**Kick-off: four-axis SCARA robot arm**

Builders of sorting, packing and light-assembly cells want an arm they can order under a framework contract and bolt into frames they already have. We will make a SCARA robot for them, 600 a year.

**Work**
- Reach 700 mm, vertical stroke 200 mm, up to 6 kg at the tool.
- Travel of at least ±115° at the shoulder, ±130° at the elbow and ±270° at the tool.
- Top speeds of at least 330°/s, 500°/s, 900 mm/s (lift) and 1,500°/s (tool).
- Repeatability ±0.03 mm.
- In a jam or press fit, the arm must briefly hold 460 N up or down, or 200 N sideways, at the tool, anywhere in its reach.
- During set-up the lift gets driven into its ends at full speed. That must not break anything.

**Fit**
- Tables have four M8 on 150 × 150 mm. Upright frames have four M8, 150 wide × 120 high, with 125 mm open between the posts.
- The base with its connectors stays within 300 × 200 mm, the robot within 800 mm of height and 25 kg.
- Tools clamp on a round 20 mm h7 end, 30 mm long, with a vacuum passage of at least 12 mm.
- Two 6 mm air lines, twelve signal wires and a network link must reach the arm.
- Our controller has its own cabinet. It draws 230 V and 800 W, and also supplies 24 V.

**Use**
- Dry, indoors, IP20; ISO 10218-1 applies.
- The load must not sink when power fails, and an operator must be able to release it by hand at the arm.
- Joint positions survive a power cut. Whatever preserves them can be serviced without losing them and without unbolting the robot.
- After a motor change, each axis must find its zero again without measuring equipment.

## Design

**Loads at full stretch**

1. **Load cases.** 460 N at the tool puts 460 × 0.7 = 322 N m across the shoulder bearing and 460 × 0.275 = 127 N m across the elbow's. I estimate that the arm's own weight adds 60 and 15 N m; 6 kg at the tool add 41 and 16 N m. 200 N sideways asks 140 N m of the shoulder drive and 55 N m of the elbow drive. Repeatability of 0.03 mm at 700 mm is 0.04 mrad, or 9 arc seconds.

2. **Links of 425 and 275 mm, the outer arm above the inner.** Equal links of 350 mm would fold closer to the base, but 200 N sideways would then need 70 N m at the elbow. That is more than the 55 N m peak of the size 20 reducer, and a larger one would ride on the shoulder.

**Two joints without backlash**

3. **Strain wave reducers with crossed roller bearings.** A planetary gear with one arc minute of play would move the tool 0.2 mm. The shoulder has a high-torque size 25 of 80:1 and a 400 W motor: 1.27 N m × 81 × 0.7 = 72 N m rated, 150 N m peak at the reducer's limit. A plain 50:1 unit stops at 98 N m, short of the 140 N m for 200 N sideways, and a larger one's screws would meet the arm's webs. The elbow has size 20 and 200 W: 22 N m rated, 55 N m peak. The shoulder motor stands in the base, so its 1.3 kg is not swung.

4. **The inner arm is an extrusion,** 6063-T6, 550 long and 124 × 60. Its section is constant, so a casting would only add a pattern and a core. Skins of 12 mm carry bending, and two webs stand beside the reducers' screws. The underside is extruded 1.5 mm proud and faced, and both reducer seats are cut from that datum, so bow and twist stay out of the axes. I estimate 0.9 mm of sag at 460 N, to be tested.

**Lift and roll on one shaft**

5. **A hollow 20 mm ball screw spline with two turning nuts.** A separate screw beside a spline shaft would need a moving bridge above the arm and a second column. With 20 mm lead and 20:40 teeth, a 100 W motor gives 0.96 × 40/20 × 2π/0.02 × 0.9 = 543 N peak and 181 N rated. Shaft and payload take 66 N of that, which leaves 477 N for the tool's 460 N; 22:38 teeth would leave only 403 N. Turning the spline nut alone gives a helix, so the controller turns the screw nut with it.

6. **Two belt stages for roll.** The ratio is 72/18 × 46/18 = 10.2, which gives 3 N m rated and 9 N m peak. One AT3 stage from 18 teeth would need 184 teeth, 176 mm across, in an arm 148 mm wide.

7. **An outboard bearing on the roll motor's pinion.** At peak the belt pulls 0.96/0.0086 = 112 N, so it is set to 60 N a strand. That puts 113 N on a motor shaft that may carry 68 N. A 6801 bearing under the teeth takes most of it. The lift belt pulls 0.96/0.0159 = 60 N and is set to 32 N a strand. That puts 63 N on its motor, which has no such bearing. A warm belt pulls harder, so its load on the shaft must be worked out; above 68 N this pinion needs a bearing too.

8. **Both small motors have a 0.6 N m brake,** since the shaft can sink by turning either nut. The 66 N makes 0.21 N m at each nut: 0.11 N m at the lift brake and 0.02 N m at the roll brake.

9. **Collars land on polyurethane rings that stand on metal.** Contact comes 1 mm past the top of travel and 2 mm past the bottom. At 900 mm/s, shaft and payload bring ½ × 6.7 × 0.9² = 2.7 J. With the rotors I estimate 12 J, and the drive still pushes. About 16 J then reach the solid lower ring and 21 J the cellular upper one, which can take 17 and 23 J. At its 6,000 rpm the motor would drive the lift at 1,000 mm/s and the lower ring would get 19 J, so the controller keeps the lift to 900 mm/s.

**Housings, leads and zeros**

10. **Base and chassis are A356 castings.** The base has a foot and a rear flange, each with its M8 pattern. Its rear panel fits between the upright posts.

11. **Leads pass over the inner arm in a 34 mm conduit.** The motor shafts fill the reducers' centres, so nothing can pass through the joints. Two ties at each end bind the leads to a steel tongue, which keeps pull off the plugs.

12. **Absolute encoders are backed by two cells,** each behind its own diode, so one can be changed while the other works. The cells sit on the rear panel, which comes out 150 mm on service loops.

13. **Zeros are mechanical.** A 5 mm key slides into slots on both sides of shoulder and elbow. A gauge joins the lower collar's slit to a notch in the nose.

**How the pieces are made at 600 a year**

- Sand cast: base and chassis, with draft and 2 mm of stock on machined seats.
- Moulded: cover in PC-ABS with 2.5 mm walls and 3° of draft; end caps in ABS; elbow stop in TPU over a C45 core.
- Laser cut, some bent: panels, legs and tie pieces in 2 mm steel; motor plates in 6 mm 5052, which lead heat into cast columns.
- Turned or milled 6061: adapter, nose cap, stop tube, carriers, pinion support.
- Hobbed: nut and countershaft pulleys in 6061; motor pulleys in C45, with the brake's square milled on them.
- Bought: motors, reducers, ball screw spline, brakes, belts, bearings, cushions, fittings.

**Assembly and service**

1. Lower the shoulder motor on its adapter into the base. Add the reducer with 40 g of grease, then the wave generator from above.
2. Screw on the inner arm through its 87 mm access opening.
3. On the bench, fit elbow reducer and motor to the chassis, then spline nut, countershaft and lift motor unit.
4. Lower in the screw nut with the shaft. The endless belts lie between the nuts, so the spline nut comes off the shaft for this.
5. Build the roll motor unit. Clamp its pinion support while the motor runs slowly and 20 N draw the support away from the belt. Tension the belts; fit nose cap and lower collar.
6. Join the arms; fit the user panel, thread the cover on the conduit before both its ends are fixed, then fit harness and rear panel.
7. Fit the cover and upper collar; store the zeros. For service the cover hangs on the conduit.

**Check against the brief**

- Reach 700 mm, stroke 200 mm, 6 kg: met, with 425 + 275 mm, 190 + 10 mm, and 66 N on a lift rated for 181 N.
- Travel: met, ±130°, ±150° and ±360°.
- Speeds: designed for 330°/s, 600°/s, 900 mm/s and 2,000°/s; to be tested. Stretched and loaded, I estimate 7 kg m² at the shoulder, so it needs about 45° to reach full speed. Its motor then turns at 330/6 × 81 = 4,455 rpm, and is ordered for 5,000 rpm. The elbow's motor turns at 600/6 × 51 = 5,100 rpm, which its order must still name. Lift and roll together at their tops would ask 6,070 rpm of a 6,000 rpm motor; at the brief's speeds it is 5,900 rpm.
- Repeatability: to be tested.
- 460 N vertically: to be tested. The worst case is a force down on a loaded tool, where the lift drive's 543 N stand against 460 + 66 = 526 N. That leaves only 3%, so the efficiency of 0.9 must be measured. The bearings' 420 and 160 N m must be held against their maker's limits and tested. Unpowered, the lift brake holds about 377 N.
- 200 N sideways: to be tested. At full stretch the shoulder holds 150/0.7 = 214 N, but the elbow needs up to 55 N m, its full peak, with no reserve, so it needs a high-torque unit like the shoulder's. The shoulder's motor could give 3 × 1.27 × 81 × 0.7 = 216 N m, so its driver is set to stop at the reducer's 150 N m. With the tool fully lowered, the shaft sees 200 × 261/597 = 87 MPa before its ball grooves are counted.
- Lift overrun: to be tested. At 900 mm/s the rings have only 1 and 2 J to spare on my estimate, so the rotors' inertia must be confirmed. What the motor's rotor puts on the lift belt in such a blow must still be worked out, and whether the collars hold at 7 kN. Check the lift and roll zeros after a hard blow.
- Mounting patterns: met, 150 × 150 mm below and 150 × 120 mm behind, with a 122 mm panel for the 125 mm gap.
- Base: met, 254 × 170 mm over the glands. Height: met with the arm straight, 707 mm at the conduit. The conduit arches higher as the shoulder turns, so its top is to be tested there.
- Mass: not shown yet. The design figure is 21 kg; my tally of pieces is nearer 23 kg with the harness, so the first robot must be weighed against the 25 kg.
- Tool end: met, 20 mm h7 across, 30 mm free, 14 mm bore. The shaft's order names the tolerance.
- Air, signals, network: met by two 6 mm tubes, twelve wires and a network cable.
- 230 V, 800 W: the motors' ratings add up to 800 W before losses and 12.5 W at 24 V, so the controller must cap their sum, and the duty cycle is to be tested.
- IP20: to be tested. ISO 10218-1: missed until the stops can take a full-speed swing and the lift has its hand release; the rest is to be tested.
- Power failure: the load stays up. Release by hand is missed while the power is off, because the lamp button acts through the controller and the brakes need its 24 V to open. The lift brake needs a sprung hand release that works from outside the arm without current; its lever and the way out through the chassis have to be worked out.
- Stored positions: met, as one cell keeps them while the other is changed. Zeros: slots and notch are in, but the key and the gauge must still be drawn.

Weak spot to cure: the shoulder and elbow stops limit travel but cannot absorb a full-speed swing, about 116 J at the shoulder. Both need buffers and seats sized for that swing with the drive still pushing, which may use up the travel beyond the brief.

Weak spot still open: the pinion support must be set again whenever its brake has been off. It needs screws of its own, apart from the brake's.

The model that follows shows the robot without these buffers and without the hand release. We will not release it until both are in.

design.py (build123d, millimetres) builds the pieces and their assembly, and ends with product, the parts list, where each made piece names the folder of its shop programs. Its other words: bodies: what moves as one, the first standing still; joins: how the copies of a body hold; joints: a tree, each at 0 in the pose drawn; couples: gears, screws, belts and cables; cables: drawn only; order: each copy with the way it comes from, and how far; show: about six seconds of the product at work; stands: false if it is held, hung or bolted down; mounted: what a wall, door or bench holds; yearly: how many are made in a year; spec: the ratings, loads, sizes and flows of such a product; drives: what moves each axis; tools: tool points with their payload. Part 1 of 4:

FILE: design.py
"""Four-axis SCARA robot, 700 mm reach, 200 mm stroke, 6 kg."""

import math
from bisect import bisect
from collections import namedtuple
from functools import cache

from build123d import *


def tan(angle):
    return math.tan(math.radians(angle))


def polar(r, angle, about=(0, 0)):
    return (about[0] + r * math.cos(math.radians(angle)), about[1] + r * math.sin(math.radians(angle)))


def circle_of(diameter, count, first=0, about=(0, 0)):
    return [polar(diameter / 2, first + 360 * k / count, about) for k in range(count)]


def both_sides(*points):
    return [(x, side * y) for x, y in points for side in (1, -1)]


def mirrored(corners):
    """Corners of the +y side, continued round the -y side."""
    return [*corners, *((x, -y, *radius) for x, y, *radius in corners[::-1] if y)]


def carried(points, about, angle):
    """Points of a piece that stands at "about", turned by angle."""
    return [polar(v, angle + 90, polar(u, angle, about)) for u, v in points]


# ---------------------------------------------------------------- axes
INNER_LINK, OUTER_LINK = 425, 275
J1_RANGE, J2_RANGE, J3_RANGE, J4_RANGE = (-130, 130), (-150, 150), (-190, 10), (-360, 360)
ARM_Z, ARM_HEIGHT = 188, 60
ELBOW_Z = ARM_Z + ARM_HEIGHT  # the outer arm's heights count from here, its lengths from J2

# ---------------------------------------------------------------- shop sizes
PITCH = {2.5: 0.45, 3: 0.5, 4: 0.7, 5: 0.8, 10: 1.5, 32: 1.5}
CLEARANCE = {2.5: 2.9, 3: 3.4, 4: 4.5, 5: 5.5, 8: 9, 10: 10.5}
CLINCH_HOLE, STANDOFF_HOLE = 5.4, 4.2
DRILL_POINT, LEAD_IN, SLIP = 140, 0.5, 0.03
SHEET, SHEET_BEND = 2, 2
STOCK, CAST_DRAFT, ROOT_R = 2, 1.5, 3
DOWEL, DOWEL_L, DOWEL_HOLE = 4, 16, 8
ZERO_KEY, ZERO_SLOT = 5, 2  # at zero, a 5 mm key slides into slots on both sides of J1 and of J2
Tapped = namedtuple("Tapped", "points size depth through", defaults=[False])

# ---------------------------------------------------------------- bought drives
Frame = namedtuple("Frame", "side bolt_circle bolts spigot spigot_h shaft shaft_l flange encoder bearing")
FRAME_60 = Frame(60, 70, 4, 50, 3, 14, 30, 8, 22, (15, 32, 9))  # 60 mm servo flange
FRAME_40 = Frame(40, 46, 2, 30, 2.5, 8, 25, 8, 18, (8, 19, 6))  # 40 mm servo flange
J1_MOTOR_L, J2_MOTOR_L, SMALL_MOTOR_L = 80, 60, 56
SOCKET_OUT, SOCKET_SIDE = 11, 6
Reducer = namedtuple("Reducer", "outside output height ring flange cup fixed_circle fixed_screw output_circle output_screw pilot flange_ring output_ring")
SIZE_25 = Reducer(110, 85, 33, 22, 3.5, 62, 102, 4, 77, 4, 66, 88, 66)  # hat-type strain wave unit, size 25
SIZE_20 = Reducer(90, 70, 29, 19, 3, 50, 82, 3, 62, 3, 54, 72, 53)  # size 20
FIXED_SCREWS, OUTPUT_SCREWS, J1_RATIO, J2_RATIO = 12, 16, 81, 51
MOTOR_GAP, OUTPUT_RECESS, O_RING, O_GROOVE = 13, 2, 1.5, (2.1, 1.15)
MOTOR_RING = 54  # the O-ring under a motor's flange, which keeps the reducer's grease in
WAVE_FACE = FRAME_60.shaft_l - MOTOR_GAP
WAVE_WASHER_D, WASHER_T, WAVE_SCREWS = 30, 3, circle_of(22, 3, 60)
WAVE_KEY, WAVE_KEY_Z = (5, 12), 23  # DIN 6885 A 5 x 5 x 12
LEAD = 20
NUT_BODY, NUT_FLANGE, NUT_BODY_H, NUT_FLANGE_H, NUT_STEP, NUT_TAIL = 56, 72, 15, 6, 43.5, 32  # ball screw spline 2020
NUT_SCREWS, NUT_PULLEY_SCREWS = circle_of(64, 6, 30), circle_of(36, 6)
BRAKE_D, BRAKE_H, BRAKE_POST, BRAKE_SCREWS = 48, 15, 25, circle_of(56, 3)
BRAKE_STUB, BRAKE_SQUARE, BRAKE_SQUARE_L = 11.8, 10, 6
BEARING_BORE, BEARING_D, BEARING_W = 10, 26, 8  # 6000-2Z
BEARING_SEAT, JOURNAL, END_WASHER_D = BEARING_D - 0.01, BEARING_BORE + 0.01, 15  # M7 and m5
OUTBOARD_BORE, OUTBOARD_D, OUTBOARD_W = 12, 21, 5  # 6801-2Z, under J4's pinion
OUTBOARD_SEAT, OUTBOARD_JOURNAL = OUTBOARD_D + 0.01, OUTBOARD_BORE + 0.005  # H7, in which the outer ring can slide as the shaft warms, and k5

# ---------------------------------------------------------------- base
BASE_REAR, BASE_FRONT, BASE_WIDTH, BASE_TOP, FOOT_T, FOOT_R, FLANGE_R = -158, 68, 170, 181, 16, 45, 8
BODY_R, BODY_DRAFT, BODY_EDGE, BODY_FILLET = 67, 1, 5, 3
COLLAR_R, COLLAR_H = 57, 4
ZERO_PAD_W, ZERO_PAD_Y, ZERO_PAD_SLOT = 12, 63, 3
FOOT_HOLES, FOOT_DOWELS = both_sides((22, 75), (-128, 75)), [(-113, -75), (7, 75)]  # 150 x 150 for M8
WALL_HOLES, WALL_DOWELS = [(y, z) for y in (-75, 75) for z in (35, 155)], [(-75, 140), (75, 50)]  # 150 x 120 for M8
MOUNT_DOWEL = 6
SEAT_D, SEAT_T = 16.5, 15.5  # spot faces for ISO 7089 M8 washers
BASE_WALL, BASE_ROOF, BASE_DECK, ROOM_REAR = 6.5, 9, 14, -141
J1_REDUCER_Z = ARM_Z + OUTPUT_RECESS - SIZE_25.height
ADAPTER_RIM, ADAPTER_SPIGOT, ADAPTER_PILOT_H = 6, 88, 2
J1_SEAT_Z, J1_POCKET = J1_REDUCER_Z - ADAPTER_RIM, SIZE_25.outside + 1
J1_THREADS = Tapped(circle_of(SIZE_25.fixed_circle, FIXED_SCREWS, 15), 4, 8.2)
J1_DOWEL = (SIZE_25.fixed_circle / 2, 0)  # it clocks adapter and reducer in the base
CONDUIT_X, CONDUIT_D, CONDUIT_THREAD, CONDUIT_BORE = -127, 34, 32, 27
FITTING_D, FITTING_H, CONDUIT_TAP = 43, 51, Tapped([(CONDUIT_X, 0)], CONDUIT_THREAD, 13.5)
BUFFERS, BUFFER_D, BUFFER_H, BUFFER_FOOT_D, BUFFER_FOOT = both_sides((CONDUIT_X, 36)), 24, 19, 29, 2.5
STOP_BOLT, STOP_BOLT_HEAD, STOP_PAD = 10, 16, 15  # each buffer is a sleeve on an M10 screw, in a thick place of the roof
BUFFER_BORE = 15.5  # the sleeve is stretched over the screw's head and the bush
PANEL_Z, PANEL_W, PANEL_H, PANEL_R, PANEL_SINK, PANEL_GAP = 95, 122, 162, 5, 3, 0.6
PANEL_THREADS = Tapped([(x, y) for x in (-56.5, 56.5) for y in (-76.5, 0, 76.5)], 4, 7.2)
PANEL_OPENING = (100, 142, 8)
PORT_X, GLAND_Y, UNION_Y, SOCKET_Y = 27, -46, 4, 44.5  # on the panel, from its middle
GLANDS, REAR_UNIONS = [(-PORT_X, GLAND_Y), (PORT_X, GLAND_Y)], [(-PORT_X, UNION_Y), (PORT_X, UNION_Y)]
REAR_USER, REAR_NETWORK = (-PORT_X, SOCKET_Y), (PORT_X, SOCKET_Y)
GLAND_THREAD, UNION_THREAD, NETWORK_THREAD, LAMP_THREAD, USER_BODY, PORT_PLAY = 27, 14, 22, 12, 18, 0.4
USER_SCREW_CIRCLE = 27
USER_SCREWS = circle_of(USER_SCREW_CIRCLE, 4, 45, REAR_USER)
RATING_X, RATING_Z, RATING_SIZE, RATING_T, RATING_PIN = -62, 42, (74, 45), 0.8, 2
RATING_PINS = both_sides((-32.5, 18.5), (32.5, 18.5))
BOTTOM_X, BOTTOM_SIZE, BOTTOM_SINK, BOTTOM_OPENING = -45, (188, 112, 12), 5, (166, 88, 10)
BOTTOM_THREADS = Tapped(both_sides((-75, 50), (0, 50), (75, 50)), 4, 7.2)
BOARD_AT, BOARD_SIZE, BOARD_T, BOARD_LIFT = (-16, -12), (56, 58, 3), 1.6, 8  # on the bottom plate
BOARD_HOLES = both_sides((-24, 25), (24, 25))
BOARD_PLUGS = {"controller": (-20, -6), "J1": (0, 6), "J2": (-9, -10), "J3": (9, -10), "J4": (18, -10), "cell 1": (-14, -24), "cell 2": (-5, -24)}
BOARD_PLUG_H = 8
CELL_D, CELL_L, CELL_PITCH, CELL_Z = 14.5, 50, 16, 8.5  # ER14505, size AA
HOLDER_SIZE, HOLDER_EAR, HOLDER_STUDS = (33, 58), 3, both_sides((0, 34))  # behind the middle of the rear panel, so that the cells come out with it
PLUG_AT, PLUG_SIZE, PLUG_SCREWS = (-8, 31), (70, 20, 18), [(-20, 0), (20, 0)]
EARTH_AT, EARTH_STUD = (36, 30), (0, -62)  # on the bottom plate and behind the rear panel
EARTH_TAB, EARTH_PAD, EARTH_PAD_AT, EARTH_SINK, EARTH_THREADS = (48, 24, 4), (62, 18, 5.5), (0, 63), 9, [(-5.5, 65), (5.5, 65)]  # in the rear opening
HARNESS_D, TIE_W, TIE_T, TIE_BAND, TIE_WAIST, TIE_HEAD = 24, 4.8, 1.3, 14, (8, 11), (16, 4)  # two ties bind the leads to a steel tongue at each end of the conduit
TIE_PLATE_SCREWS = [(-17, 65), (17, 65)]  # beside the earth screws

# ---------------------------------------------------------------- inner arm
ARM_REAR, ARM_FRONT, ARM_WIDTH, ARM_CROWN, ARM_EDGE = -66, 484, 124, 2, 3
ARM_SKIN, ARM_CELL, ARM_WEB, ARM_CELL_R = 12, 88, 5, 2  # three cells: the two webs stand right beside the reducers' screws
DATUM_STOCK = 1.5  # on the extrusion's underside; faced off, it leaves the flat from which both reducers' seats are cut
CAP_THREADS = Tapped(both_sides((-54, 24.5), (54, 24.5)), 4, 10.2)
CAP_HEIGHT, CAP_SIDE, CAP_WALL, CAP_SEAT, CAP_BORE, CAP_EDGE = 20, 5, 2.5, 3, 8, 2
ACCESS_D, ACCESS_COVER_D, ACCESS_GAP = 87, 105, 0.2  # flush covers
ACCESS_THREADS = Tapped(circle_of(96, 4, 45), 3, 6.8)
STOP_X, STOP_SIZE, STOP_H, STOP_SEAT, STOP_SCREWS = -68, (28, 24, 7), 8, 4.4, [(-6, 0), (6, 0)]
CORE_SIZE, CORE_H, CORE_FOOT, CORE_SINK = (22, 14, 5), 6.5, (26, 22, 6), 3  # the elbow stop's steel core, let into the arm
CORE_HEAD, CORE_KEY, CORE_KEY_Z, CORE_PLAY = 7.5, 3, 2.5, 0.1

# ---------------------------------------------------------------- outer arm
PLAN_REAR, PLAN_FRONT, PLAN_SIDE_R = (5, 66), (263, 62), 910  # the seam's outline: x and radius of both ends
SEAM, UNDERSIDE, CHASSIS_INSET, CHASSIS_DRAFT, CHASSIS_EDGE = 49, 9.5, 2.6, 3, 14
FLOOR_T, CHASSIS_WALL, LIP_TOP, LIP_FOOT, LIP_INSET = 6, 5.5, 53, 48.5, 3.3
ELBOW_BOSS_R, ELBOW_BOSS_Z, LUG_REACH, LUG_W, NOSE_R, ZERO_NOTCH_Z = 47.5, 1.5, 76, 35, 37, 10
J2_REDUCER_Z = SIZE_20.height - OUTPUT_RECESS
DECK_Z, DECK_R, DECK_FRONT, DECK_INSET = J2_REDUCER_Z + MOTOR_GAP, 53, 36, 9.5
J2_THREADS = Tapped(circle_of(SIZE_20.fixed_circle, FIXED_SCREWS, 15), 3, 6.8)
MOTOR_THREADS = Tapped(circle_of(FRAME_60.bolt_circle, 4, 45), 4, 9.1)
SHAFT_AT = (OUTER_LINK, 0)
SPLINE_SEAT_Z, SPLINE_SEAT_D, HOUSING_Z, HOUSING_REAR, WINDOW, WINDOW_REAR = 19, 79, 66, -31, 43, -43
SPLINE_TURN = 30  # the spline nut's screws stand between the nose cap's
HOUSING_INSET, NUT_CARRIER_T, NUT_CARRIER_R, NUT_CARRIER_REAR = 5.3, 12, 53, -41
HOUSING_THREADS, HOUSING_DOWELS = Tapped(both_sides((10, 43.5), (-23, 47.5)), 4, 9.1), both_sides((-6, 47))
NOSE_THREADS = Tapped(circle_of(64, 6, 30), 3, 6.5)
NOSE_FLANGE, NOSE_TIP_R, NOSE_DEPTH, NOSE_SWEEP, NOSE_SEAT, NOSE_HEAD, NOSE_EDGE = 6.5, 22, 28, 14, 2.5, 6, 0.8
NOSE_SPIGOT_H, NOSE_DOWEL, NOSE_DOWEL_L, NOSE_DOWEL_OUT = 3, polar(32, 135), 10, 4  # spigot and dowel let the cap go on in one place only
# The collars land on polyurethane rings, flush with nose and turret, which stand on metal. At 900 mm/s, shaft, rotors and 6 kg bring 12 J, and the drive still pushes.
# The turret's ring is cellular, and takes 23 J in 16 mm (3.3 kN at the end). The nose's is solid, with a shear modulus of 8 MPa, and takes 17 J in 6.2 to 6.7 mm (7 kN at most).
# It has 4.5 mm all round to bulge into: at 6.7 mm, its 6.8 cm3 fill 82% of the 8.3 cm3 between collar, cap and shaft.
Cushion = namedtuple("Cushion", "bore outside length")
NOSE_CUSHION, TURRET_CUSHION, CUSHION_CUP, TURRET_HOLE = Cushion(22, 32, 16), Cushion(22, 40, 30), 5, 43
CUSHION_PRESS = 0.6  # the rings are stock sizes, so their cups are turned this much tight
NOSE_POCKET, NOSE_CUP, NOSE_FLOOR = 41, 2, 3  # the collar follows the cushion into the pocket, whose floor shields the spline nut's tail
TAIL_ROOM, STOP_TUBE_D, STOP_TUBE_FOOT, STOP_TUBE_FLOOR = NUT_TAIL + 2, 44, 4, 6
TOOL_PAD_X, TOOL_PAD_Y, TOOL_PAD = 219, 48, (28, 16, 3)  # flat pads for the user's brackets
TOOL_HOLES = both_sides((TOOL_PAD_X, 46))
TOOL_HOLES += both_sides((93, 45))  # a second pair
RIB_Y, RIB_Z, RIB_T, BOSS_R, SPOT_D = -4, 24, 5, 6.5, 16
COVER_DRAFT, COVER_WALL, CREASE_STEP = 3, 2.5, 2.8
CREST, ROOF_REAR_R, ROOF_FRONT_R = (78, 204.5), 410, 310
CREASE = [(-65, 160), (-5, 168), (32, 171), (82, 163.5), (132, 137.5), (182, 106.5), (232, 86.5), (282, 77), (330, 71.5)]
BLEND = [(-65, 6), (60, 8), (150, 15), (215, 22), (290, 17), (330, 18)]  # how far the roof's edge is rounded, along x
CREASE_LAND = 1  # least height of wall between the crease and the roof's rounded edge
TURRET_R, TURRET_Z, TURRET_FILLET = 28, 169, 6
USER_ORIGIN, USER_TILT = (-5, 0, 184.5), 8  # the user panel's face, under the conduit fitting
WELL_REAR, WELL_FRONT, WELL_W = -39, 102, 76
TOP_UNIONS, TOP_LAMP, TOP_USER = [(37, -20), (59.5, -20)], (82, -20), (80, 20)
TOP_NETWORK, COVER_SCREWS = (47, 17), both_sides((17, 31), (100, 12))
SLEEVE_D, SLEEVE_HEAD, SLEEVE_HEAD_T, SLEEVE_HOLE = 7, 10, 0.8, 7.8  # the cover's screws tighten on sleeves as long as its wall, so that the plastic bears no preload
COVER_RIBS = (80, 130, 180, 230)
LEG_X, LEG_W, LEG_Y, LEG_TOP, LEG_TOE, LEG_SCREW_Z, LEG_PITCH = 10, 42, 47, 175, 30.5, 167, 28
LEG_THREADS = Tapped(both_sides((LEG_X - LEG_PITCH / 2, 35.5), (LEG_X + LEG_PITCH / 2, 35.5)), 4, 9.1)
BRIDGE_DROP, BRIDGE_EAR, BRIDGE_SCREW_Z, BRIDGE_PITCH = 30, 38, 149, 14  # the tie bridge between the legs
ARM_EARTH = Tapped([(-43, 0)], 4, 8.2)
SHAFT_D, SHAFT_BORE, SHAFT_L, SHAFT_END = 20, 14, 450, -79
STOP_COLLAR_D, STOP_COLLAR_H, TOOL_END, CLAMP_X, CLAMP_SEAT, SLIT, SET_ANGLE = 40, 10, 30, 13.5, 5.5, 1.5, 45
SLIT_ANGLE = 225  # at the zero of J3 and J4, a gauge in the lower collar's slit enters a notch in the nose cap
COLLARS = [(TOOL_END, SLIT_ANGLE), (SHAFT_L - STOP_COLLAR_H, 0)]  # height on the shaft, and the way the slit points
TOOL_ANGLE, TOOL_FLAT, TOOL_FLAT_L, TOOL_FLAT_Z, TOOL_SEAT_Z = 135, 1, 10, 10, 22  # a flat clocks the tool, and a cone seat catches it
CONE_DEPTH, CONE_SCREW_L = 1.8, 8  # 90 degree seats for ISO 4027 M4; they bring each collar back to its height and angle
CONE_SEATS = [*((z + STOP_COLLAR_H / 2, angle + SET_ANGLE) for z, angle in COLLARS), (TOOL_SEAT_Z, TOOL_ANGLE)]

# ---------------------------------------------------------------- belt drives
Profile = namedtuple("Profile", "pitch line back tip height edge")  # line: from the pulley's tips out to the cords; edge: the radius on those tips
AT5, AT3, FLANK, GROOVE_PLAY = Profile(5, 0.6, 1.5, 2.5, 1.2, 0.6), Profile(3, 0.2, 0.8, 1.5, 1.1, 0.2), 25, 0.06
Belt = namedtuple("Belt", "profile small large length width z")
# At the motors' peak the three belts pull 60, 246 and 112 N. At full speed a tooth bears 1.5, 2.6 and 1.7 N a mm of width,
# so that the 9, 7 and 7 whole teeth in mesh bear 135, 364 and 190 N. They are set to 32, 125 and 60 N a strand, over half the pull, so that no strand goes slack.
LIFT_BELT, ROLL_BELT, MOTOR_BELT = Belt(AT5, 20, 40, 390, 10, 51), Belt(AT5, 18, 46, 340, 20, 28.5), Belt(AT3, 18, 72, 300, 16, 75.5)


def module(belt):
    return belt.profile.pitch / math.pi


def tip_radius(belt, teeth):
    return teeth * module(belt) / 2 - belt.profile.line


def centres(belt):
    free = belt.length - (belt.small + belt.large) * belt.profile.pitch / 2
    return (free + math.sqrt(free**2 - 2 * ((belt.large - belt.small) * module(belt)) ** 2)) / 4


def belt_angle(belt, small_y, large_y=0):
    return math.degrees(math.asin((large_y - small_y) / centres(belt)))


# All along their slots, the drives keep 3 mm from cast faces and 2 mm from milled ones.
J3_Y, COUNTER_Y, J4_Y = 32, -29, -18
LIFT_ANGLE, ROLL_ANGLE, MOTOR_ANGLE = belt_angle(LIFT_BELT, J3_Y), belt_angle(ROLL_BELT, COUNTER_Y), belt_angle(MOTOR_BELT, J4_Y, COUNTER_Y)
J3_AT, COUNTER_AT = polar(-centres(LIFT_BELT), LIFT_ANGLE, SHAFT_AT), polar(-centres(ROLL_BELT), ROLL_ANGLE, SHAFT_AT)
J4_AT = polar(-centres(MOTOR_BELT), MOTOR_ANGLE, COUNTER_AT)
# Aluminium plates on cast columns lead the small motors' heat into the chassis, at about 1.2 K/W each.
PLATE_T, PLATE_BEND, TAB_W, TAB_DROP, TAB_SCREW, TAB_GAP, SLOT_TRAVEL, COLUMN_R, TENSION_L = 6, 9, 18, 34, 27, 17, 4, 7, 30
SUPPORT_T, SUPPORT_EAR, SUPPORT_BOSS, SUPPORT_H, SUPPORT_HOLE = 4, 5, 30, 6.5, 4.8  # J4's pinion support lies between posts and brake, and floats 0.4 on their screws until it is set
OUTBOARD_DROP = 3  # from the teeth of J4's pinion to its bearing
Plate = namedtuple("Plate", "columns corners z brake_angle support", defaults=[0])  # the first column takes the tension screw
J3_PLATE = Plate([(-40, 0), *both_sides((44, 8))], [(-33, TAB_W / 2), (-29, 24), (20, 24), (54, 15), (54, -15), (8, -35), (-8, -35), (-22, -24), (-26, -TAB_W / 2)], 66, 25)
J4_PLATE = Plate([(-38, 0), *both_sides((0, 36))], mirrored([(-30, TAB_W / 2), (-12, 44), (11, 44), (35, 8)]), 95, 0, SUPPORT_T)
# A small motor's shaft may carry 68 N for life, which is 94 N on its front bearing. J3's belt puts 63 N on it. J4's pulls with 113 N, so that pinion has an outboard bearing.
# Its support is clamped while 20 N draw it away from the belt: it then takes 77 N, and leaves the shaft 36 N. Each 0.01 out of line shifts 14 N, so the fitted journal may show 0.03 of run-out at most.
# With all of that run-out, a belt 20 K warmer (141 N) and the support 0.01 off its setting, the shaft carries 67 N and the front bearing 81 N (cubic means).
J3_THREADS, J4_THREADS = Tapped(carried(J3_PLATE.columns, J3_AT, LIFT_ANGLE), 5, 10.3), Tapped(carried(J4_PLATE.columns, J4_AT, 0), 5, 10.3)
SMALL_MOTOR_SCREWS = circle_of(FRAME_40.bolt_circle, 2, 135)
CARRIER_Z, CARRIER_H, CARRIER_FLANGE, CARRIER_HUB, CARRIER_EAR, CARRIER_SHOULDER = 52, 22, 8, 34, 7, 22
COUNTER_ROOM, COUNTER_ROOM_Z = 41, 23  # milled through the carrier's bosses, round the countershaft's flanges
KEY_HOLES, KEY_HOLE = circle_of(52, 5, -10), 9  # in the countershaft's pulley: a key reaches the carrier's screws through them
CARRIER_SLOTS = [KEY_HOLES[k] for k in (0, 2, 3)]
CARRIER_THREADS = Tapped(carried(CARRIER_SLOTS, COUNTER_AT, ROLL_ANGLE), 5, 12.3)
JACK_X, JACK_PIN, JACK_SLOT, JACK_TAIL, JACK_L = -40, 6, 6.5, -53, 16  # the carrier's tension screw bears on a dowel in the chassis
JACK_AT = polar(JACK_X, ROLL_ANGLE, COUNTER_AT)
PULLEY_BORE, PULLEY_HEAD, PULLEY_SINK = 23, 10, 3
NutPulley = namedtuple("NutPulley", "belt height recess")  # the recess takes the nut's step
SPLINE_WHEEL, SCREW_WHEEL = NutPulley(ROLL_BELT, 21, 14), NutPulley(LIFT_BELT, 11.5, 2)
Flange = namedtuple("Flange", "bore outside press")
FLANGE_T, FLANGE_STEP, SMALL_FLANGE, LARGE_FLANGE = 1.5, 2, Flange(14, 32, 0.055), Flange(26, 37, 0.07)
PINION_W, LIFT_PINION_W, MOTOR_PINION_W = ROLL_BELT.width + 1, LIFT_BELT.width + 1, MOTOR_BELT.width + 1
PINION_Z, LIFT_PINION_Z, MOTOR_PINION_Z = ROLL_BELT.z - 0.5, LIFT_BELT.z - 0.5, MOTOR_BELT.z - 0.5
SPLINE_PULLEY_Z, SCREW_PULLEY_TOP = PINION_Z, LIFT_PINION_Z + SCREW_WHEEL.height
COUNTER_KEY, COUNTER_KEY_Z = (3, 12), 83  # DIN 6885 A 3 x 3 x 12
COUNTER_TOP = MOTOR_PINION_Z + MOTOR_PINION_W


# ================================================================ sketches and features
def chamfered(profile):
    """The corners of a profile; a third number chamfers that corner."""
    out = []
    for k, (r, z, *size) in enumerate(profile):
        here = Vector(r, z)
        cuts = [here + (Vector(*profile[j % len(profile)][:2]) - here).normalized() * size[0] for j in (k - 1, k + 1)] if size else [here]
        out += [(p.X, p.Y) for p in cuts]
    return out


def outline(corners):
    """A polygon; a third number rounds that corner."""
    with BuildSketch() as sketch:
        with BuildLine():
            Polyline([c[:2] for c in corners], close=True)
        make_face()
        for x, y, *radius in corners:
            if radius:
                fillet(sketch.vertices().sort_by_distance((x, y, 0))[0], radius[0])
    face = sketch.face()
    return face if face.normal_at().Z > 0 else -face


def spun(profile):
    """A solid of revolution about z, from its (r, z) corners."""
    return Solid.revolve(Plane.XZ * outline(chamfered(profile)), 360, Axis.Z)


def tube(bore, outside, low, high):
    return spun([(bore / 2, low), (outside / 2, low), (outside / 2, high), (bore / 2, high)])


def rounded(width, height, radius, at=(0, 0)):
    return Pos(*at) * outline([(x * width / 2, y * height / 2, radius) for x, y in ((1, 1), (-1, 1), (-1, -1), (1, -1))])


def hexagon(flats, angle=0):
    return outline(circle_of(flats / math.cos(math.pi / 6), 6, angle))


def slot(length, width):
    with BuildSketch() as sketch:
        SlotOverall(length, width)
    return sketch.face()


def wrapped(*circles):
    """The outline that a band takes round circles (x, y, r), counter-clockwise."""
    pairs = list(zip(circles, circles[1:] + circles[:1]))
    normals = [math.degrees(math.atan2(b[1] - a[1], b[0] - a[0]) - math.acos((a[2] - b[2]) / math.dist(a[:2], b[:2]))) for a, b in pairs]
    with BuildSketch() as sketch:
        with BuildLine():
            for (a, b), before, normal in zip(pairs, normals[-1:] + normals, normals):
                CenterArc(a[:2], a[2], before, (normal - before) % 360)
                Line(polar(a[2], normal, a), polar(b[2], normal, b))
        make_face()
    return sketch.face()


def level(z):
    return Plane.XY.offset(z)


def under(z):
    """A face that looks down; its y runs against the piece's."""
    return Plane((0, 0, z), x_dir=(1, 0, 0), z_dir=(0, 0, -1))


def sink(tool, points, plane):
    with Locations(*[plane.location * Pos(*p) for p in points]):
        add(tool, mode=Mode.SUBTRACT)


def drill(points, diameter, depth, plane, point_angle=None):
    point = diameter / 2 / tan(point_angle / 2) if point_angle else 0
    sink(spun([(0, 0), (diameter / 2, 0), (diameter / 2, -depth), (0, -depth - point)]), points, plane)


def bore(points, diameter, depth, plane):
    """A seat with its lead-in."""
    r = diameter / 2
    sink(spun([(0, 0), (r + LEAD_IN, 0), (r, -LEAD_IN), (r, -depth), (0, -depth)]), points, plane)


def o_ring_groove(bore_d, z, way):
    """It squeezes the cord by 23%."""
    width, depth = O_GROOVE
    add(tube(bore_d + O_RING - width, bore_d + O_RING + width, *sorted((z, z + way * depth))), mode=Mode.SUBTRACT)


def core_depth(holes):
    return holes.depth + 1.5 * PITCH[holes.size] + 0.2


def tap(holes, plane):
    drill(holes.points, holes.size, holes.depth, plane)
    if not holes.through:
        drill(holes.points, holes.size - PITCH[holes.size], core_depth(holes), plane, DRILL_POINT)


def zero_slot(x, start, plane, depth):
    """A slot for the key that sets a joint's zero; it runs out toward +y."""
    with BuildSketch(plane.shift_origin((x, start + 20, plane.origin.Z)), mode=Mode.PRIVATE) as sketch:
        SlotOverall(40, ZERO_KEY, rotation=90)
    extrude(sketch.sketch, -depth, mode=Mode.SUBTRACT)


def moved(holes, about):
    return holes._replace(points=carried(holes.points, about, 0))


def footed(half, floor, top, *radius):
    """One side of a boss or rib on a cast floor, with its draft and root fillet; the foot sinks into the floor."""
    root = half + (top - floor) * tan(CAST_DRAFT)
    return [(root + ROOT_R + 1, floor - 1), (root + ROOT_R + 1, floor - 0.3), (root, floor + 0.3, ROOT_R), (half, top, *radius)]


def drafted_boss(at, radius, floor, top):
    return Pos(*at) * Solid.revolve(Plane.XZ * outline([(0, floor - 1), *footed(radius, floor, top), (0, top)]), 360, Axis.Z)


# ================================================================ base
REAR_FACE = Plane((BASE_REAR, 0, PANEL_Z), x_dir=(0, -1, 0), z_dir=(-1, 0, 0))
RATING_FACE = Plane((RATING_X, -BODY_R + (RATING_Z - FOOT_T) * tan(BODY_DRAFT), RATING_Z), x_dir=(1, 0, 0), z_dir=(0, -1, tan(BODY_DRAFT)))


def on_rear(points):
    return [(-y, z - PANEL_Z) for y, z in points]


def body_radius(z):
    return BODY_R - (z - FOOT_T) * tan(BODY_DRAFT)


def round_nosed(half_section, rear):
    """A body that is round about J1 in front, and straight behind it."""
    with BuildPart() as body:
        revolve(Plane.YZ * outline([(-y, *rest) for y, *rest in half_section]), Axis.Z, 180)
        extrude(Plane.YZ * outline([c for c in half_section if c[0]] + [(-y, *rest) for y, *rest in half_section[::-1] if y]), rear)
    return body.part


@cache
def base_outside():
    """Foot, wall flange and body as cast. The mould parts at y = 0, so foot and flange taper toward both sides."""
    half, lean = BASE_WIDTH / 2, BASE_WIDTH / 2 * tan(BODY_DRAFT)

    def angle_section(y, grow):
        rear, low, face, top = BASE_REAR - STOCK - grow, -STOCK - grow, BASE_REAR + FOOT_T + grow, FOOT_T + grow - 0.3
        return Plane.XZ.offset(-y) * outline([(rear, low), (BASE_FRONT + 9, low), (BASE_FRONT + 9, top), (face, top), (face, BASE_TOP + 9), (rear, BASE_TOP + 9)])

    with BuildPart() as base:
        loft([angle_section(-half, 0), angle_section(0, lean), angle_section(half, 0)], ruled=True)
        toe = BODY_R + BODY_FILLET
        add(round_nosed([(0, 8), (toe + 1, 8), (toe + 1, FOOT_T - 1), (body_radius(FOOT_T + 0.6), FOOT_T + 0.6, BODY_FILLET + 1),
                         (body_radius(BASE_TOP), BASE_TOP, BODY_EDGE), (0, BASE_TOP)], BASE_REAR + 4))
        face = BASE_REAR + FOOT_T
        corner = [(-3, face + 7), (-0.6, face + 7), (0.3, face + 0.7, BODY_FILLET), (7, face - 0.5), (7, face - 4), (-3, face - 4)]
        for side in (1, -1):
            blend = [outline([(x, side * (body_radius(z) + y), *r) for y, x, *r in corner]) for z in (9, BASE_TOP - BODY_EDGE)]
            loft([level(9) * blend[0], level(BASE_TOP - BODY_EDGE) * blend[1]])
        extrude(level(-9) * outline(mirrored([(BASE_FRONT + 0.7, 0), (BASE_FRONT - 0.8, half, FOOT_R), (BASE_REAR - 9, half)])), BASE_TOP + 20, mode=Mode.INTERSECT)
        extrude(Plane.YZ * outline([(-half, -9), (half, -9), (half, BASE_TOP, FLANGE_R), (-half, BASE_TOP, FLANGE_R)]), 200, both=True, mode=Mode.INTERSECT)
    return base.part


def base_top():
    return base_outside().faces().filter_by(Plane.XY).sort_by(Axis.Z)[-1]


def zero_pad(top):
    """The lug beside the collar that carries the slot for J1's zero."""
    with BuildPart() as pad:
        low = BASE_TOP - BODY_EDGE
        extrude(Plane.XZ.offset(-ZERO_PAD_Y) * rounded(ZERO_PAD_W, top - low, 0.5, (0, (top + low) / 2)), ZERO_PAD_Y - J1_POCKET / 2 + STOCK, taper=-BODY_DRAFT)
    return pad.part


def collar_outline():
    """It swings out round the zero pad."""
    with BuildSketch() as sketch:
        Circle(COLLAR_R)
        with Locations((0, ZERO_PAD_Y - 4)):
            Circle(ZERO_PAD_W / 2 + 2)
        fillet(sketch.vertices().filter_by_position(Axis.Y, COLLAR_R - 5, COLLAR_R), 9)
    return sketch.face()


def base_collar():
    with BuildPart() as collar:
        extrude(level(BASE_TOP) * rounded(-3 * BASE_REAR, BASE_WIDTH, 1), -1)
        extrude(level(BASE_TOP) * collar_outline(), 2 * COLLAR_H)
        fillet(collar.faces().filter_by(Plane.XY).sort_by(Axis.Z)[1].inner_wires()[0].edges(), COLLAR_H)
        extrude(base_top(), COLLAR_H, mode=Mode.INTERSECT)
    return collar.part


def rear_opening():
    """A tab for the earth screws and the tie plate hangs from its top."""
    with BuildSketch() as sketch:
        add(rounded(*PANEL_OPENING))
        add(rounded(*EARTH_TAB, (0, PANEL_OPENING[1] / 2)), mode=Mode.SUBTRACT)
        fillet(sketch.vertices().group_by(Axis.Y)[-1].filter_by_position(Axis.X, -EARTH_TAB[0] / 2 - 1, EARTH_TAB[0] / 2 + 1), ROOT_R)
    return sketch.face()


@cache
def base_room():
    """The core: the room inside, with the three openings."""
    roof, deck = BASE_TOP - BASE_ROOF, J1_SEAT_Z - BASE_DECK - STOCK
    with BuildPart() as room:
        add(round_nosed([(0, FOOT_T), (body_radius(FOOT_T) - BASE_WALL, FOOT_T, 4), (body_radius(roof) - BASE_WALL, roof, 4), (0, roof)], ROOM_REAR))
        fillet(room.faces().sort_by(Axis.X)[0].edges(), 3)
        step = -J1_POCKET / 2 - BASE_WALL
        extrude(Plane.XZ * outline([(step - 9, BASE_TOP), (step - 9, roof + 0.5), (step, roof - 0.5, 4), (step, deck, 6), (BODY_R, deck), (BODY_R, BASE_TOP)]), BODY_R, both=True, mode=Mode.SUBTRACT)
        for x, y in BUFFERS:
            extrude(level(BASE_TOP - STOP_PAD) * rounded(40, 50, 10, (x - 9, y + math.copysign(14, y))), STOP_PAD - BASE_ROOF + 1, taper=-25, mode=Mode.SUBTRACT)
        extrude(level(FOOT_T + 5) * rounded(*BOTTOM_OPENING, (BOTTOM_X, 0)), -FOOT_T - 15)
        extrude(REAR_FACE.offset(10) * rear_opening(), BASE_REAR - ROOM_REAR - 15)
        add(tube(0, ADAPTER_SPIGOT - 2 * STOCK, deck - 5, BASE_TOP))
        r, floor = J1_POCKET / 2 - STOCK, J1_SEAT_Z + STOCK
        revolve(Plane.XZ * outline([(0, floor), (r, floor, ROOT_R), (r, BASE_TOP + 15), (0, BASE_TOP + 15)]), Axis.Z)
    return room.part


def make_base():
    with BuildPart() as base:
        add(base_outside())
        split(bisect_by=Plane.XY)
        split(bisect_by=Plane.YZ.offset(BASE_REAR))
        add(base_collar())
        add(zero_pad(BASE_TOP + 2 * COLLAR_H))
        split(bisect_by=level(BASE_TOP + COLLAR_H), keep=Keep.BOTTOM)
        add(base_room(), mode=Mode.SUBTRACT)
        bore([(0, 0)], J1_POCKET, BASE_TOP + COLLAR_H - J1_SEAT_Z, level(BASE_TOP + COLLAR_H))
        bore([(0, 0)], ADAPTER_SPIGOT, BASE_DECK + STOCK, level(J1_SEAT_Z))
        tap(J1_THREADS, level(J1_SEAT_Z))
        drill([J1_DOWEL], DOWEL, DOWEL_HOLE, level(J1_SEAT_Z), DRILL_POINT)
        zero_slot(0, J1_POCKET / 2 - ZERO_KEY, level(BASE_TOP + COLLAR_H), ZERO_PAD_SLOT)
        drill(CONDUIT_TAP.points, CONDUIT_THREAD, CONDUIT_TAP.depth, level(BASE_TOP))
        drill(CONDUIT_TAP.points, CONDUIT_THREAD - PITCH[CONDUIT_THREAD], core_depth(CONDUIT_TAP), level(BASE_TOP))
        drill(BUFFERS, STOP_BOLT, STOP_PAD + 1, level(BASE_TOP))
        extrude(rounded(*BOTTOM_SIZE, (BOTTOM_X, 0)), BOTTOM_SINK, mode=Mode.SUBTRACT)
        tap(moved(BOTTOM_THREADS, (BOTTOM_X, 0)), under(BOTTOM_SINK))
        drill(FOOT_HOLES, CLEARANCE[8], FOOT_T + 1, level(FOOT_T + 1))
        drill(FOOT_HOLES, SEAT_D, 2 * FOOT_T, level(SEAT_T + 2 * FOOT_T))
        drill(FOOT_DOWELS, MOUNT_DOWEL, FOOT_T + 1, level(FOOT_T + 1))
        extrude(REAR_FACE * rounded(PANEL_W + 2 * PANEL_GAP, PANEL_H + 2 * PANEL_GAP, PANEL_R + PANEL_GAP), -PANEL_SINK, mode=Mode.SUBTRACT)
        tap(PANEL_THREADS, REAR_FACE.offset(-PANEL_SINK))
        extrude(REAR_FACE * rounded(*EARTH_PAD, EARTH_PAD_AT), -EARTH_SINK, mode=Mode.SUBTRACT)
        drill(EARTH_THREADS, 4, ROOM_REAR - BASE_REAR + 1, REAR_FACE)
        drill(TIE_PLATE_SCREWS, CLEARANCE[4], ROOM_REAR - BASE_REAR + 1, REAR_FACE)
        drill(on_rear(WALL_HOLES), CLEARANCE[8], FOOT_T + 1, REAR_FACE)
        drill(on_rear(WALL_HOLES), SEAT_D, 2 * FOOT_T, REAR_FACE.offset(-SEAT_T))
        drill(on_rear(WALL_DOWELS), MOUNT_DOWEL, FOOT_T + 1, REAR_FACE)
        drill(RATING_PINS, RATING_PIN, RATING_T + 5, RATING_FACE.offset(RATING_T), 118)
    return base.part


def perforated(face, *groups):
    """A flat outline with round holes: (points, diameter), ..."""
    with BuildSketch() as sketch:
        add(face)
        for points, diameter in groups:
            with Locations(*points):
                Circle(diameter / 2, mode=Mode.SUBTRACT)
    return sketch.face()


def rear_panel_flat():
    return perforated(rounded(PANEL_W, PANEL_H, PANEL_R), (PANEL_THREADS.points, CLEARANCE[4]), (GLANDS, GLAND_THREAD + PORT_PLAY),
                      (REAR_UNIONS, UNION_THREAD + PORT_PLAY), ([REAR_NETWORK], NETWORK_THREAD + PORT_PLAY), ([REAR_USER], USER_BODY + PORT_PLAY),
                      (USER_SCREWS, CLEARANCE[2.5]))


def make_rear_panel():
    with BuildPart() as panel:
        extrude(rear_panel_flat(), SHEET)
    return panel.part


def bottom_plate_flat():
    width, height, radius = BOTTOM_SIZE
    return perforated(rounded(width - 2 * PANEL_GAP, height - 2 * PANEL_GAP, radius - PANEL_GAP), (BOTTOM_THREADS.points, CLEARANCE[4]),
                      (carried(PLUG_SCREWS, PLUG_AT, 0), CLEARANCE[3]))


def make_bottom_plate():
    with BuildPart() as plate:
        extrude(bottom_plate_flat(), SHEET)
        drill(carried(BOARD_HOLES, BOARD_AT, 0), STANDOFF_HOLE, SHEET, level(SHEET))
        drill([EARTH_AT], CLINCH_HOLE, SHEET, level(SHEET))
    return plate.part


def rating_plate_flat():
    return perforated(rounded(*RATING_SIZE, 3), (RATING_PINS, RATING_PIN + 0.3))


def make_rating_plate():
    with BuildPart() as plate:
        extrude(rating_plate_flat(), RATING_T)
    return plate.part


def tie_flat(half):
    """A band under y = 0, and on it the tongue, whose head keeps the ties on."""
    (waist, length), (head, thick) = TIE_WAIST, TIE_HEAD
    return outline(mirrored([(-TIE_BAND, half, 2), (0, half, 2), (0, waist / 2), (length, waist / 2), (length, head / 2, 1), (length + thick, head / 2, 2)])).rotate(Axis.Z, 90)


TIE_PLATE_NUTS = [(x, -TIE_BAND / 2) for x, _ in TIE_PLATE_SCREWS]


def make_tie_plate():
    with BuildPart() as plate:
        extrude(tie_flat(EARTH_TAB[0] / 2), SHEET)
        drill(TIE_PLATE_NUTS, CLINCH_HOLE, SHEET, level(SHEET))
    return plate.part


STOP_BUSH_H = BUFFER_H - STOP_BOLT
STOP_BUSH_PROFILE = [(CLEARANCE[STOP_BOLT] / 2, 0), (BUFFER_FOOT_D / 2, 0), (BUFFER_FOOT_D / 2, BUFFER_FOOT, 0.8), (STOP_BOLT_HEAD / 2, BUFFER_FOOT),
                     (STOP_BOLT_HEAD / 2, STOP_BUSH_H, 0.3), (CLEARANCE[STOP_BOLT] / 2, STOP_BUSH_H)]


def make_stop_bush():
    return turned(STOP_BUSH_PROFILE)


def make_battery_board():
    with BuildPart() as board:
        extrude(perforated(rounded(*BOARD_SIZE), (BOARD_HOLES, 3.2)), BOARD_T)
    return board.part


ADAPTER_PROFILE = [
    (FRAME_60.spigot / 2, 0, LEAD_IN), ((ADAPTER_SPIGOT - SLIP) / 2, 0, LEAD_IN), ((ADAPTER_SPIGOT - SLIP) / 2, MOTOR_GAP - ADAPTER_RIM),
    (SIZE_25.outside / 2, MOTOR_GAP - ADAPTER_RIM, LEAD_IN), (SIZE_25.outside / 2, MOTOR_GAP, LEAD_IN), ((SIZE_25.pilot - SLIP) / 2, MOTOR_GAP),
    ((SIZE_25.pilot - SLIP) / 2, MOTOR_GAP + ADAPTER_PILOT_H, LEAD_IN), (FRAME_60.spigot / 2, MOTOR_GAP + ADAPTER_PILOT_H, LEAD_IN)]


def make_motor_adapter():
    with BuildPart() as adapter:
        add(spun(ADAPTER_PROFILE))
        drill(J1_THREADS.points, CLEARANCE[4], ADAPTER_RIM, level(MOTOR_GAP))
        drill([J1_DOWEL], DOWEL + SLIP, ADAPTER_RIM, level(MOTOR_GAP))
        tap(MOTOR_THREADS, under(0))
        o_ring_groove(MOTOR_RING, 0, 1)
    return adapter.part


WAVE_WASHER_PROFILE, END_WASHER_PROFILE = [[(CLEARANCE[4] / 2, 0), (d / 2, 0), (d / 2, WASHER_T, LEAD_IN), (CLEARANCE[4] / 2, WASHER_T)] for d in (WAVE_WASHER_D, END_WASHER_D)]


def make_wave_washer():
    with BuildPart() as washer:
        add(spun(WAVE_WASHER_PROFILE))
        drill(WAVE_SCREWS, CLEARANCE[3], WASHER_T, level(WASHER_T))
    return washer.part

# ================================================================ inner arm
def arm_outline(inset=0):
    """The profile's outside, about its middle: flat above and below, with crowned flanks."""
    y, z = ARM_WIDTH / 2 - inset, ARM_HEIGHT / 2 - inset
    with BuildSketch() as sketch:
        with BuildLine():
            for side in (1, -1):
                ThreePointArc((side * (y - ARM_CROWN), -z), (side * y, 0), (side * (y - ARM_CROWN), z))
                Line((y - ARM_CROWN, side * z), (ARM_CROWN - y, side * z))
        make_face()
        fillet(sketch.vertices(), max(ARM_EDGE - inset, 1))
    return sketch.face()


def extruded_outline():
    """The profile as it leaves the die, with the land that is faced off."""
    with BuildSketch() as sketch:
        add(arm_outline())
        with Locations((0, -ARM_HEIGHT / 2)):
            Rectangle(2 * max(v.X for v in arm_outline().vertices().group_by(Axis.Y)[0]), 2 * DATUM_STOCK)
    return sketch.face()


def arm_cells():
    height, narrow = ARM_HEIGHT - 2 * ARM_SKIN, (ARM_WIDTH - ARM_CELL) / 2 - 2 * ARM_WEB
    return [rounded(ARM_CELL, height, ARM_CELL_R), *(rounded(narrow, height, ARM_CELL_R, (side * (ARM_WIDTH + ARM_CELL) / 4, 0)) for side in (1, -1))]


def core_pocket(inset=0):
    width, height, radius = CORE_FOOT
    return rounded(width + CORE_PLAY - 2 * inset, height + CORE_PLAY - 2 * inset, max(radius - inset, 0.3), (INNER_LINK + STOP_X, 0))


ARM_ENDS = [Plane((x, 0, ARM_HEIGHT / 2), x_dir=(0, way, 0), z_dir=(way, 0, 0)) for x, way in ((ARM_REAR, -1), (ARM_FRONT, 1))]
ARM_JOINTS = [(0, SIZE_25, under(0), level(ARM_HEIGHT)), (INNER_LINK, SIZE_20, level(ARM_HEIGHT), under(0))]  # x, reducer, its side, the open side


def output_screws(reducer, x=0):
    return circle_of(reducer.output_circle, OUTPUT_SCREWS, 180 / OUTPUT_SCREWS, (x, 0))


def make_inner_arm():
    with BuildPart() as arm:
        with BuildSketch(ARM_ENDS[1]):
            add(arm_outline())
            add(arm_cells(), mode=Mode.SUBTRACT)
        extrude(amount=ARM_REAR - ARM_FRONT)
        for x, reducer, seat, access in ARM_JOINTS:
            bore([(x, 0)], reducer.output, OUTPUT_RECESS, seat)
            drill(output_screws(reducer, x), CLEARANCE[reducer.output_screw], ARM_SKIN, seat)
            drill([(x, 0)], ACCESS_COVER_D + 2 * ACCESS_GAP, SHEET, access)
            drill([(x, 0)], ACCESS_D, ARM_SKIN + ARM_CELL_R, access)
            tap(moved(ACCESS_THREADS, (x, 0)), access.offset(-SHEET))
            zero_slot(x, reducer.output / 2 + ZERO_KEY, seat, ZERO_SLOT)
        extrude(level(ARM_HEIGHT) * core_pocket(), -CORE_SINK, mode=Mode.SUBTRACT)
        drill(carried(STOP_SCREWS, (INNER_LINK + STOP_X, 0), 0), 4, ARM_SKIN, level(ARM_HEIGHT))
        for end in ARM_ENDS:
            tap(CAP_THREADS, end)
    return arm.part


COUNTERSINK = 6.8  # ISO 10642 M3


def access_cover_flat():
    with BuildSketch() as sketch:
        Circle(ACCESS_COVER_D / 2)
    return sketch.face()


def make_access_cover():
    with BuildPart() as cover:
        extrude(access_cover_flat(), SHEET)
        with Locations(*[(x, y, SHEET) for x, y in ACCESS_THREADS.points]):
            CounterSinkHole(CLEARANCE[3] / 2, COUNTERSINK / 2, counter_sink_angle=90)
    return cover.part


def cap_body(wall):
    """The cap's outside, or with wall its room."""
    radius = ((ARM_WIDTH / 2) ** 2 + (CAP_HEIGHT - CAP_SIDE) ** 2) / (2 * (CAP_HEIGHT - CAP_SIDE))
    with BuildPart() as body:
        loft([arm_outline(wall), level(CAP_HEIGHT + 1) * arm_outline(wall + (CAP_HEIGHT + 1) * tan(1))])
        with Locations(Pos(0, 0, CAP_HEIGHT - radius) * Rot(90, 0, 0)):
            Cylinder(radius - wall, 2 * ARM_HEIGHT, rotation=(0, 0, -90), mode=Mode.INTERSECT)
        fillet(body.faces().sort_by(SortBy.AREA).filter_by(GeomType.CYLINDER)[-1].edges(), CAP_EDGE / 3 if wall else CAP_EDGE)
    return body.part


def cap_lips():
    """Two ribs, which reach into the profile and centre the cap."""
    z, reach = ARM_HEIGHT / 2 - ARM_SKIN - 0.2, ARM_CELL / 2 - 9.5
    with BuildPart() as lips:
        for side in (1, -1):
            loft([level(-3) * rounded(2 * reach, 1.2, 0.5, (0, side * (z - 0.7))), level(CAP_HEIGHT) * rounded(2 * reach + 0.5, 1.7, 0.5, (0, side * (z - 0.7)))])
        with Locations((0, 0, -3)):
            Box(ARM_WIDTH, ARM_HEIGHT, CAP_HEIGHT + 3, align=(Align.CENTER, Align.CENTER, Align.MIN), mode=Mode.INTERSECT)
    return lips.part


@cache
def cap_room():
    with BuildPart() as room:
        add(cap_body(CAP_WALL))
        for at in CAP_THREADS.points:
            add(Pos(*at) * spun([(0, 0), (CAP_BORE / 2 + 1.8, 0), (CAP_BORE / 2 + 2.2, CAP_HEIGHT), (0, CAP_HEIGHT)]), mode=Mode.SUBTRACT)
        add(cap_lips(), mode=Mode.SUBTRACT)
    return room.part


def counterbore(hole, head, seat, top):
    """A moulded screw hole, open toward +z."""
    return spun([(0, 0), (hole / 2, 0), (hole / 2, seat), (head / 2, seat), (head / 2 + (top - seat) * tan(1), top), (0, top)])


def make_end_cap():
    with BuildPart() as cap:
        add(cap_lips())
        split(bisect_by=Plane.XY, keep=Keep.BOTTOM)
        add(cap_body(0))
        add(cap_room(), mode=Mode.SUBTRACT)
        sink(counterbore(CLEARANCE[4], CAP_BORE, CAP_SEAT, CAP_HEIGHT), CAP_THREADS.points, Plane.XY)
    return cap.part


CORE_SIDE = Plane((0, -CORE_SIZE[1] / 2, CORE_KEY_Z), x_dir=(1, 0, 0), z_dir=(0, -1, 0))


def core_blank():
    """The jacket flows through the cross hole, which keys it on."""
    with BuildPart() as core:
        extrude(rounded(*CORE_FOOT), -CORE_SINK)
        extrude(rounded(*CORE_SIZE), CORE_H)
        drill([(0, 0)], CORE_KEY, CORE_SIZE[1], CORE_SIDE)
    return core.part


def make_elbow_stop_core():
    with BuildPart() as core:
        add(core_blank())
        drill(STOP_SCREWS, CLEARANCE[4], CORE_H + CORE_SINK, level(CORE_H))
        drill(STOP_SCREWS, CORE_HEAD, CORE_H - STOP_SEAT, level(CORE_H))
    return core.part


def make_elbow_stop():
    """The jacket, moulded over the core."""
    with BuildPart() as stop:
        extrude(rounded(*STOP_SIZE), STOP_H, taper=1)
        fillet(stop.faces().sort_by(Axis.Z)[-1].edges(), 0.8)
        add(core_blank(), mode=Mode.SUBTRACT)
        drill(STOP_SCREWS, CORE_HEAD + 0.5, STOP_H - CORE_H, level(STOP_H))
    return stop.part


# ================================================================ outer arm
def plan_arcs():
    """Half the seam's outline, from rear to front: centre, radius, first and last angle."""
    (x0, r0), (x1, r1) = PLAN_REAR, PLAN_FRONT
    a, b, span = PLAN_SIDE_R - r0, PLAN_SIDE_R - r1, x1 - x0
    u = (a * a - b * b + span * span) / (2 * span)
    v = math.sqrt(a * a - u * u)
    rear, front = math.degrees(math.atan2(v, -u)), math.degrees(math.atan2(v, span - u))
    return [((x0, 0), r0, 180, rear), ((x0 + u, -v), PLAN_SIDE_R, rear, front), ((x1, 0), r1, front, 0)]


def plan(inset):
    (rear, r0, _, a0), (side, r, _, a1), (front, r1, _, _) = plan_arcs()
    with BuildSketch() as sketch:
        with BuildLine():
            CenterArc(front, r1 - inset, -a1, 2 * a1)
            CenterArc(side, r - inset, a1, a0 - a1)
            CenterArc(rear, r0 - inset, a0, 360 - 2 * a0)
            CenterArc((side[0], -side[1]), r - inset, -a0, a0 - a1)
        make_face()
    return sketch.face()


def tub(inset, low, high, edge):
    """The chassis' outside or inside; inset counts at the seam."""
    with BuildPart() as body:
        extrude(level(high) * plan(inset + (SEAM - high) * tan(CHASSIS_DRAFT)), high - low, dir=(0, 0, -1), taper=CHASSIS_DRAFT)
        fillet(body.faces().sort_by(Axis.Z)[0].edges(), edge)
    return body.part


@cache
def chassis_outside():
    """Tub, elbow boss with its stop lug, nose boss and bracket pads, up to the parting at the seam."""
    with BuildPart() as chassis:
        add(tub(CHASSIS_INSET, UNDERSIDE, SEAM, CHASSIS_EDGE))
        for at, radius, low in (((0, 0), ELBOW_BOSS_R, ELBOW_BOSS_Z), (SHAFT_AT, NOSE_R, 0)):
            add(Pos(*at) * spun([(0, low - STOCK), (radius - 0.1, low - STOCK), (radius + 0.9, SEAM / 2), (0, SEAM / 2)]))
            fillet(chassis.edges(Select.NEW), 7)
        extrude(level(ELBOW_BOSS_Z - STOCK) * rounded(LUG_REACH / 2, LUG_W, 2, (LUG_REACH * 0.75, 0)), UNDERSIDE + STOCK, taper=-CAST_DRAFT)
        for at in both_sides((TOOL_PAD_X, TOOL_PAD_Y)):
            extrude(level(UNDERSIDE) * rounded(*TOOL_PAD, at), CHASSIS_EDGE / 2, taper=-CAST_DRAFT)
    return chassis.part


def rib(half, top, start, end, *radius):
    """A cast rib on the chassis' floor."""
    flank, along = footed(half, UNDERSIDE + FLOOR_T, top, *radius), Vector(*end) - Vector(*start)
    with BuildPart() as part:
        extrude(Plane(start, x_dir=(-along.Y, along.X, 0), z_dir=along) * outline(flank + [(-x, *rest) for x, *rest in flank[::-1]]), along.length)
    return part.part


@cache
def motor_columns():
    """They carry the motor plates; J3's front pair is cast as one."""
    with BuildPart() as columns:
        for holes, plate in ((J3_THREADS, J3_PLATE), (J4_THREADS, J4_PLATE)):
            add([drafted_boss(at, COLUMN_R, UNDERSIDE + FLOOR_T, plate.z + STOCK) for at in holes.points])
        add(rib(COLUMN_R - 1.5, J3_PLATE.z + STOCK, *J3_THREADS.points[1:]))
    return columns.part


@cache
def chassis_casting():
    floor, top, inner, seat = UNDERSIDE + FLOOR_T, LIP_TOP + STOCK, CHASSIS_INSET + CHASSIS_WALL, SPLINE_SEAT_D / 2
    with BuildPart() as room:
        add(tub(inner, floor, top, CHASSIS_EDGE - CHASSIS_WALL))
        with BuildSketch(level(floor - 1), mode=Mode.PRIVATE) as deck:
            Circle(DECK_R + 0.7)
            add(outline(mirrored([(DECK_FRONT + 0.7, 80), (-80, 80)])))
            fillet(deck.vertices().filter_by_position(Axis.Y, -60, 60), 5)
        extrude(deck.sketch, DECK_Z + STOCK - floor + 1, taper=CAST_DRAFT, mode=Mode.SUBTRACT)
        add(nut_housing(), mode=Mode.SUBTRACT)
        add(Pos(*SHAFT_AT) * spun([(0, floor - 1), (seat + 9, floor - 1), (seat + 6, SPLINE_SEAT_Z + STOCK), (0, SPLINE_SEAT_Z + STOCK)]), mode=Mode.SUBTRACT)
        add(motor_columns(), mode=Mode.SUBTRACT)
        for at in (*CARRIER_THREADS.points, JACK_AT):
            add(drafted_boss(at, BOSS_R, floor, CARRIER_Z + STOCK), mode=Mode.SUBTRACT)
        front = TOOL_PAD_X + 9
        for start, end in (both_sides((J4_AT[0], 80)), both_sides((front, 80)), ((0, RIB_Y), (front, RIB_Y))):
            add(rib(RIB_T / 2, RIB_Z, start, end, 1.5), mode=Mode.SUBTRACT)
        add(rib(RIB_T / 2 + 1, SEAM - 2, J4_THREADS.points[2], (J4_AT[0], -80), 1.5), mode=Mode.SUBTRACT)  # it ties the outer column to the wall
    with BuildPart() as housing:
        add(nut_housing())
        extrude(level(top - 1) * plan(HOUSING_INSET + 0.2), HOUSING_Z + STOCK - top + 1, taper=CHASSIS_DRAFT, mode=Mode.INTERSECT)
    with BuildPart() as casting:
        add(chassis_outside())
        extrude(level(SEAM) * plan(CHASSIS_INSET), top - SEAM, taper=CAST_DRAFT)
        add(room.part, mode=Mode.SUBTRACT)
        add(housing.part)
        add(split(motor_columns(), level(top - 1), mode=Mode.PRIVATE))
        add(spun([(0, -STOCK), (SIZE_20.outside / 2 - STOCK + 0.4, -STOCK), (SIZE_20.outside / 2 - STOCK - 0.4, J2_REDUCER_Z - STOCK), (0, J2_REDUCER_Z - STOCK)]), mode=Mode.SUBTRACT)
        add(spun([(0, 0), (FRAME_60.spigot / 2 - STOCK - 1.2, 0), (FRAME_60.spigot / 2 - STOCK, SEAM), (0, SEAM)]), mode=Mode.SUBTRACT)
        add(Pos(*SHAFT_AT) * spun([(0, -STOCK), (NUT_BODY / 2 - STOCK - 0.6, -STOCK), (NUT_BODY / 2 - STOCK, RIB_Z), (0, RIB_Z)]), mode=Mode.SUBTRACT)
    return casting.part


def belt_window(inset):
    """Round the spline nut's pulley, and widening along its belt."""
    r = SPLINE_SEAT_D / 2
    return wrapped((OUTER_LINK, 0, r - inset), (OUTER_LINK + 2 * HOUSING_REAR, 0, 2 * WINDOW - r - inset))


def belt_room():
    """What is milled out between the housing's walls, down to the spline nut's seat."""
    with BuildSketch() as sketch:
        add(belt_window(0))
        add(outline(mirrored([(OUTER_LINK + 60, 80), (OUTER_LINK + WINDOW_REAR, 80)])), mode=Mode.INTERSECT)
        fillet(sketch.vertices().group_by(Axis.X)[0], 10)
    return sketch.face()


@cache
def nut_housing():
    """The wall round the pulleys, open toward the belts."""
    low = UNDERSIDE + FLOOR_T - 1
    grow = (HOUSING_Z - low) * tan(CAST_DRAFT)
    with BuildPart() as housing:
        with BuildSketch(level(low)) as walls:
            add(outline(mirrored([(OUTER_LINK + 60, 80), (OUTER_LINK + HOUSING_REAR - grow, 80)])))
            add(belt_window(STOCK + grow), mode=Mode.SUBTRACT)
            fillet([v for v in walls.vertices() if abs(v.Y) < 60 and v.X < OUTER_LINK - 20], 4)
        extrude(amount=HOUSING_Z + STOCK - low, taper=CAST_DRAFT)
    return housing.part
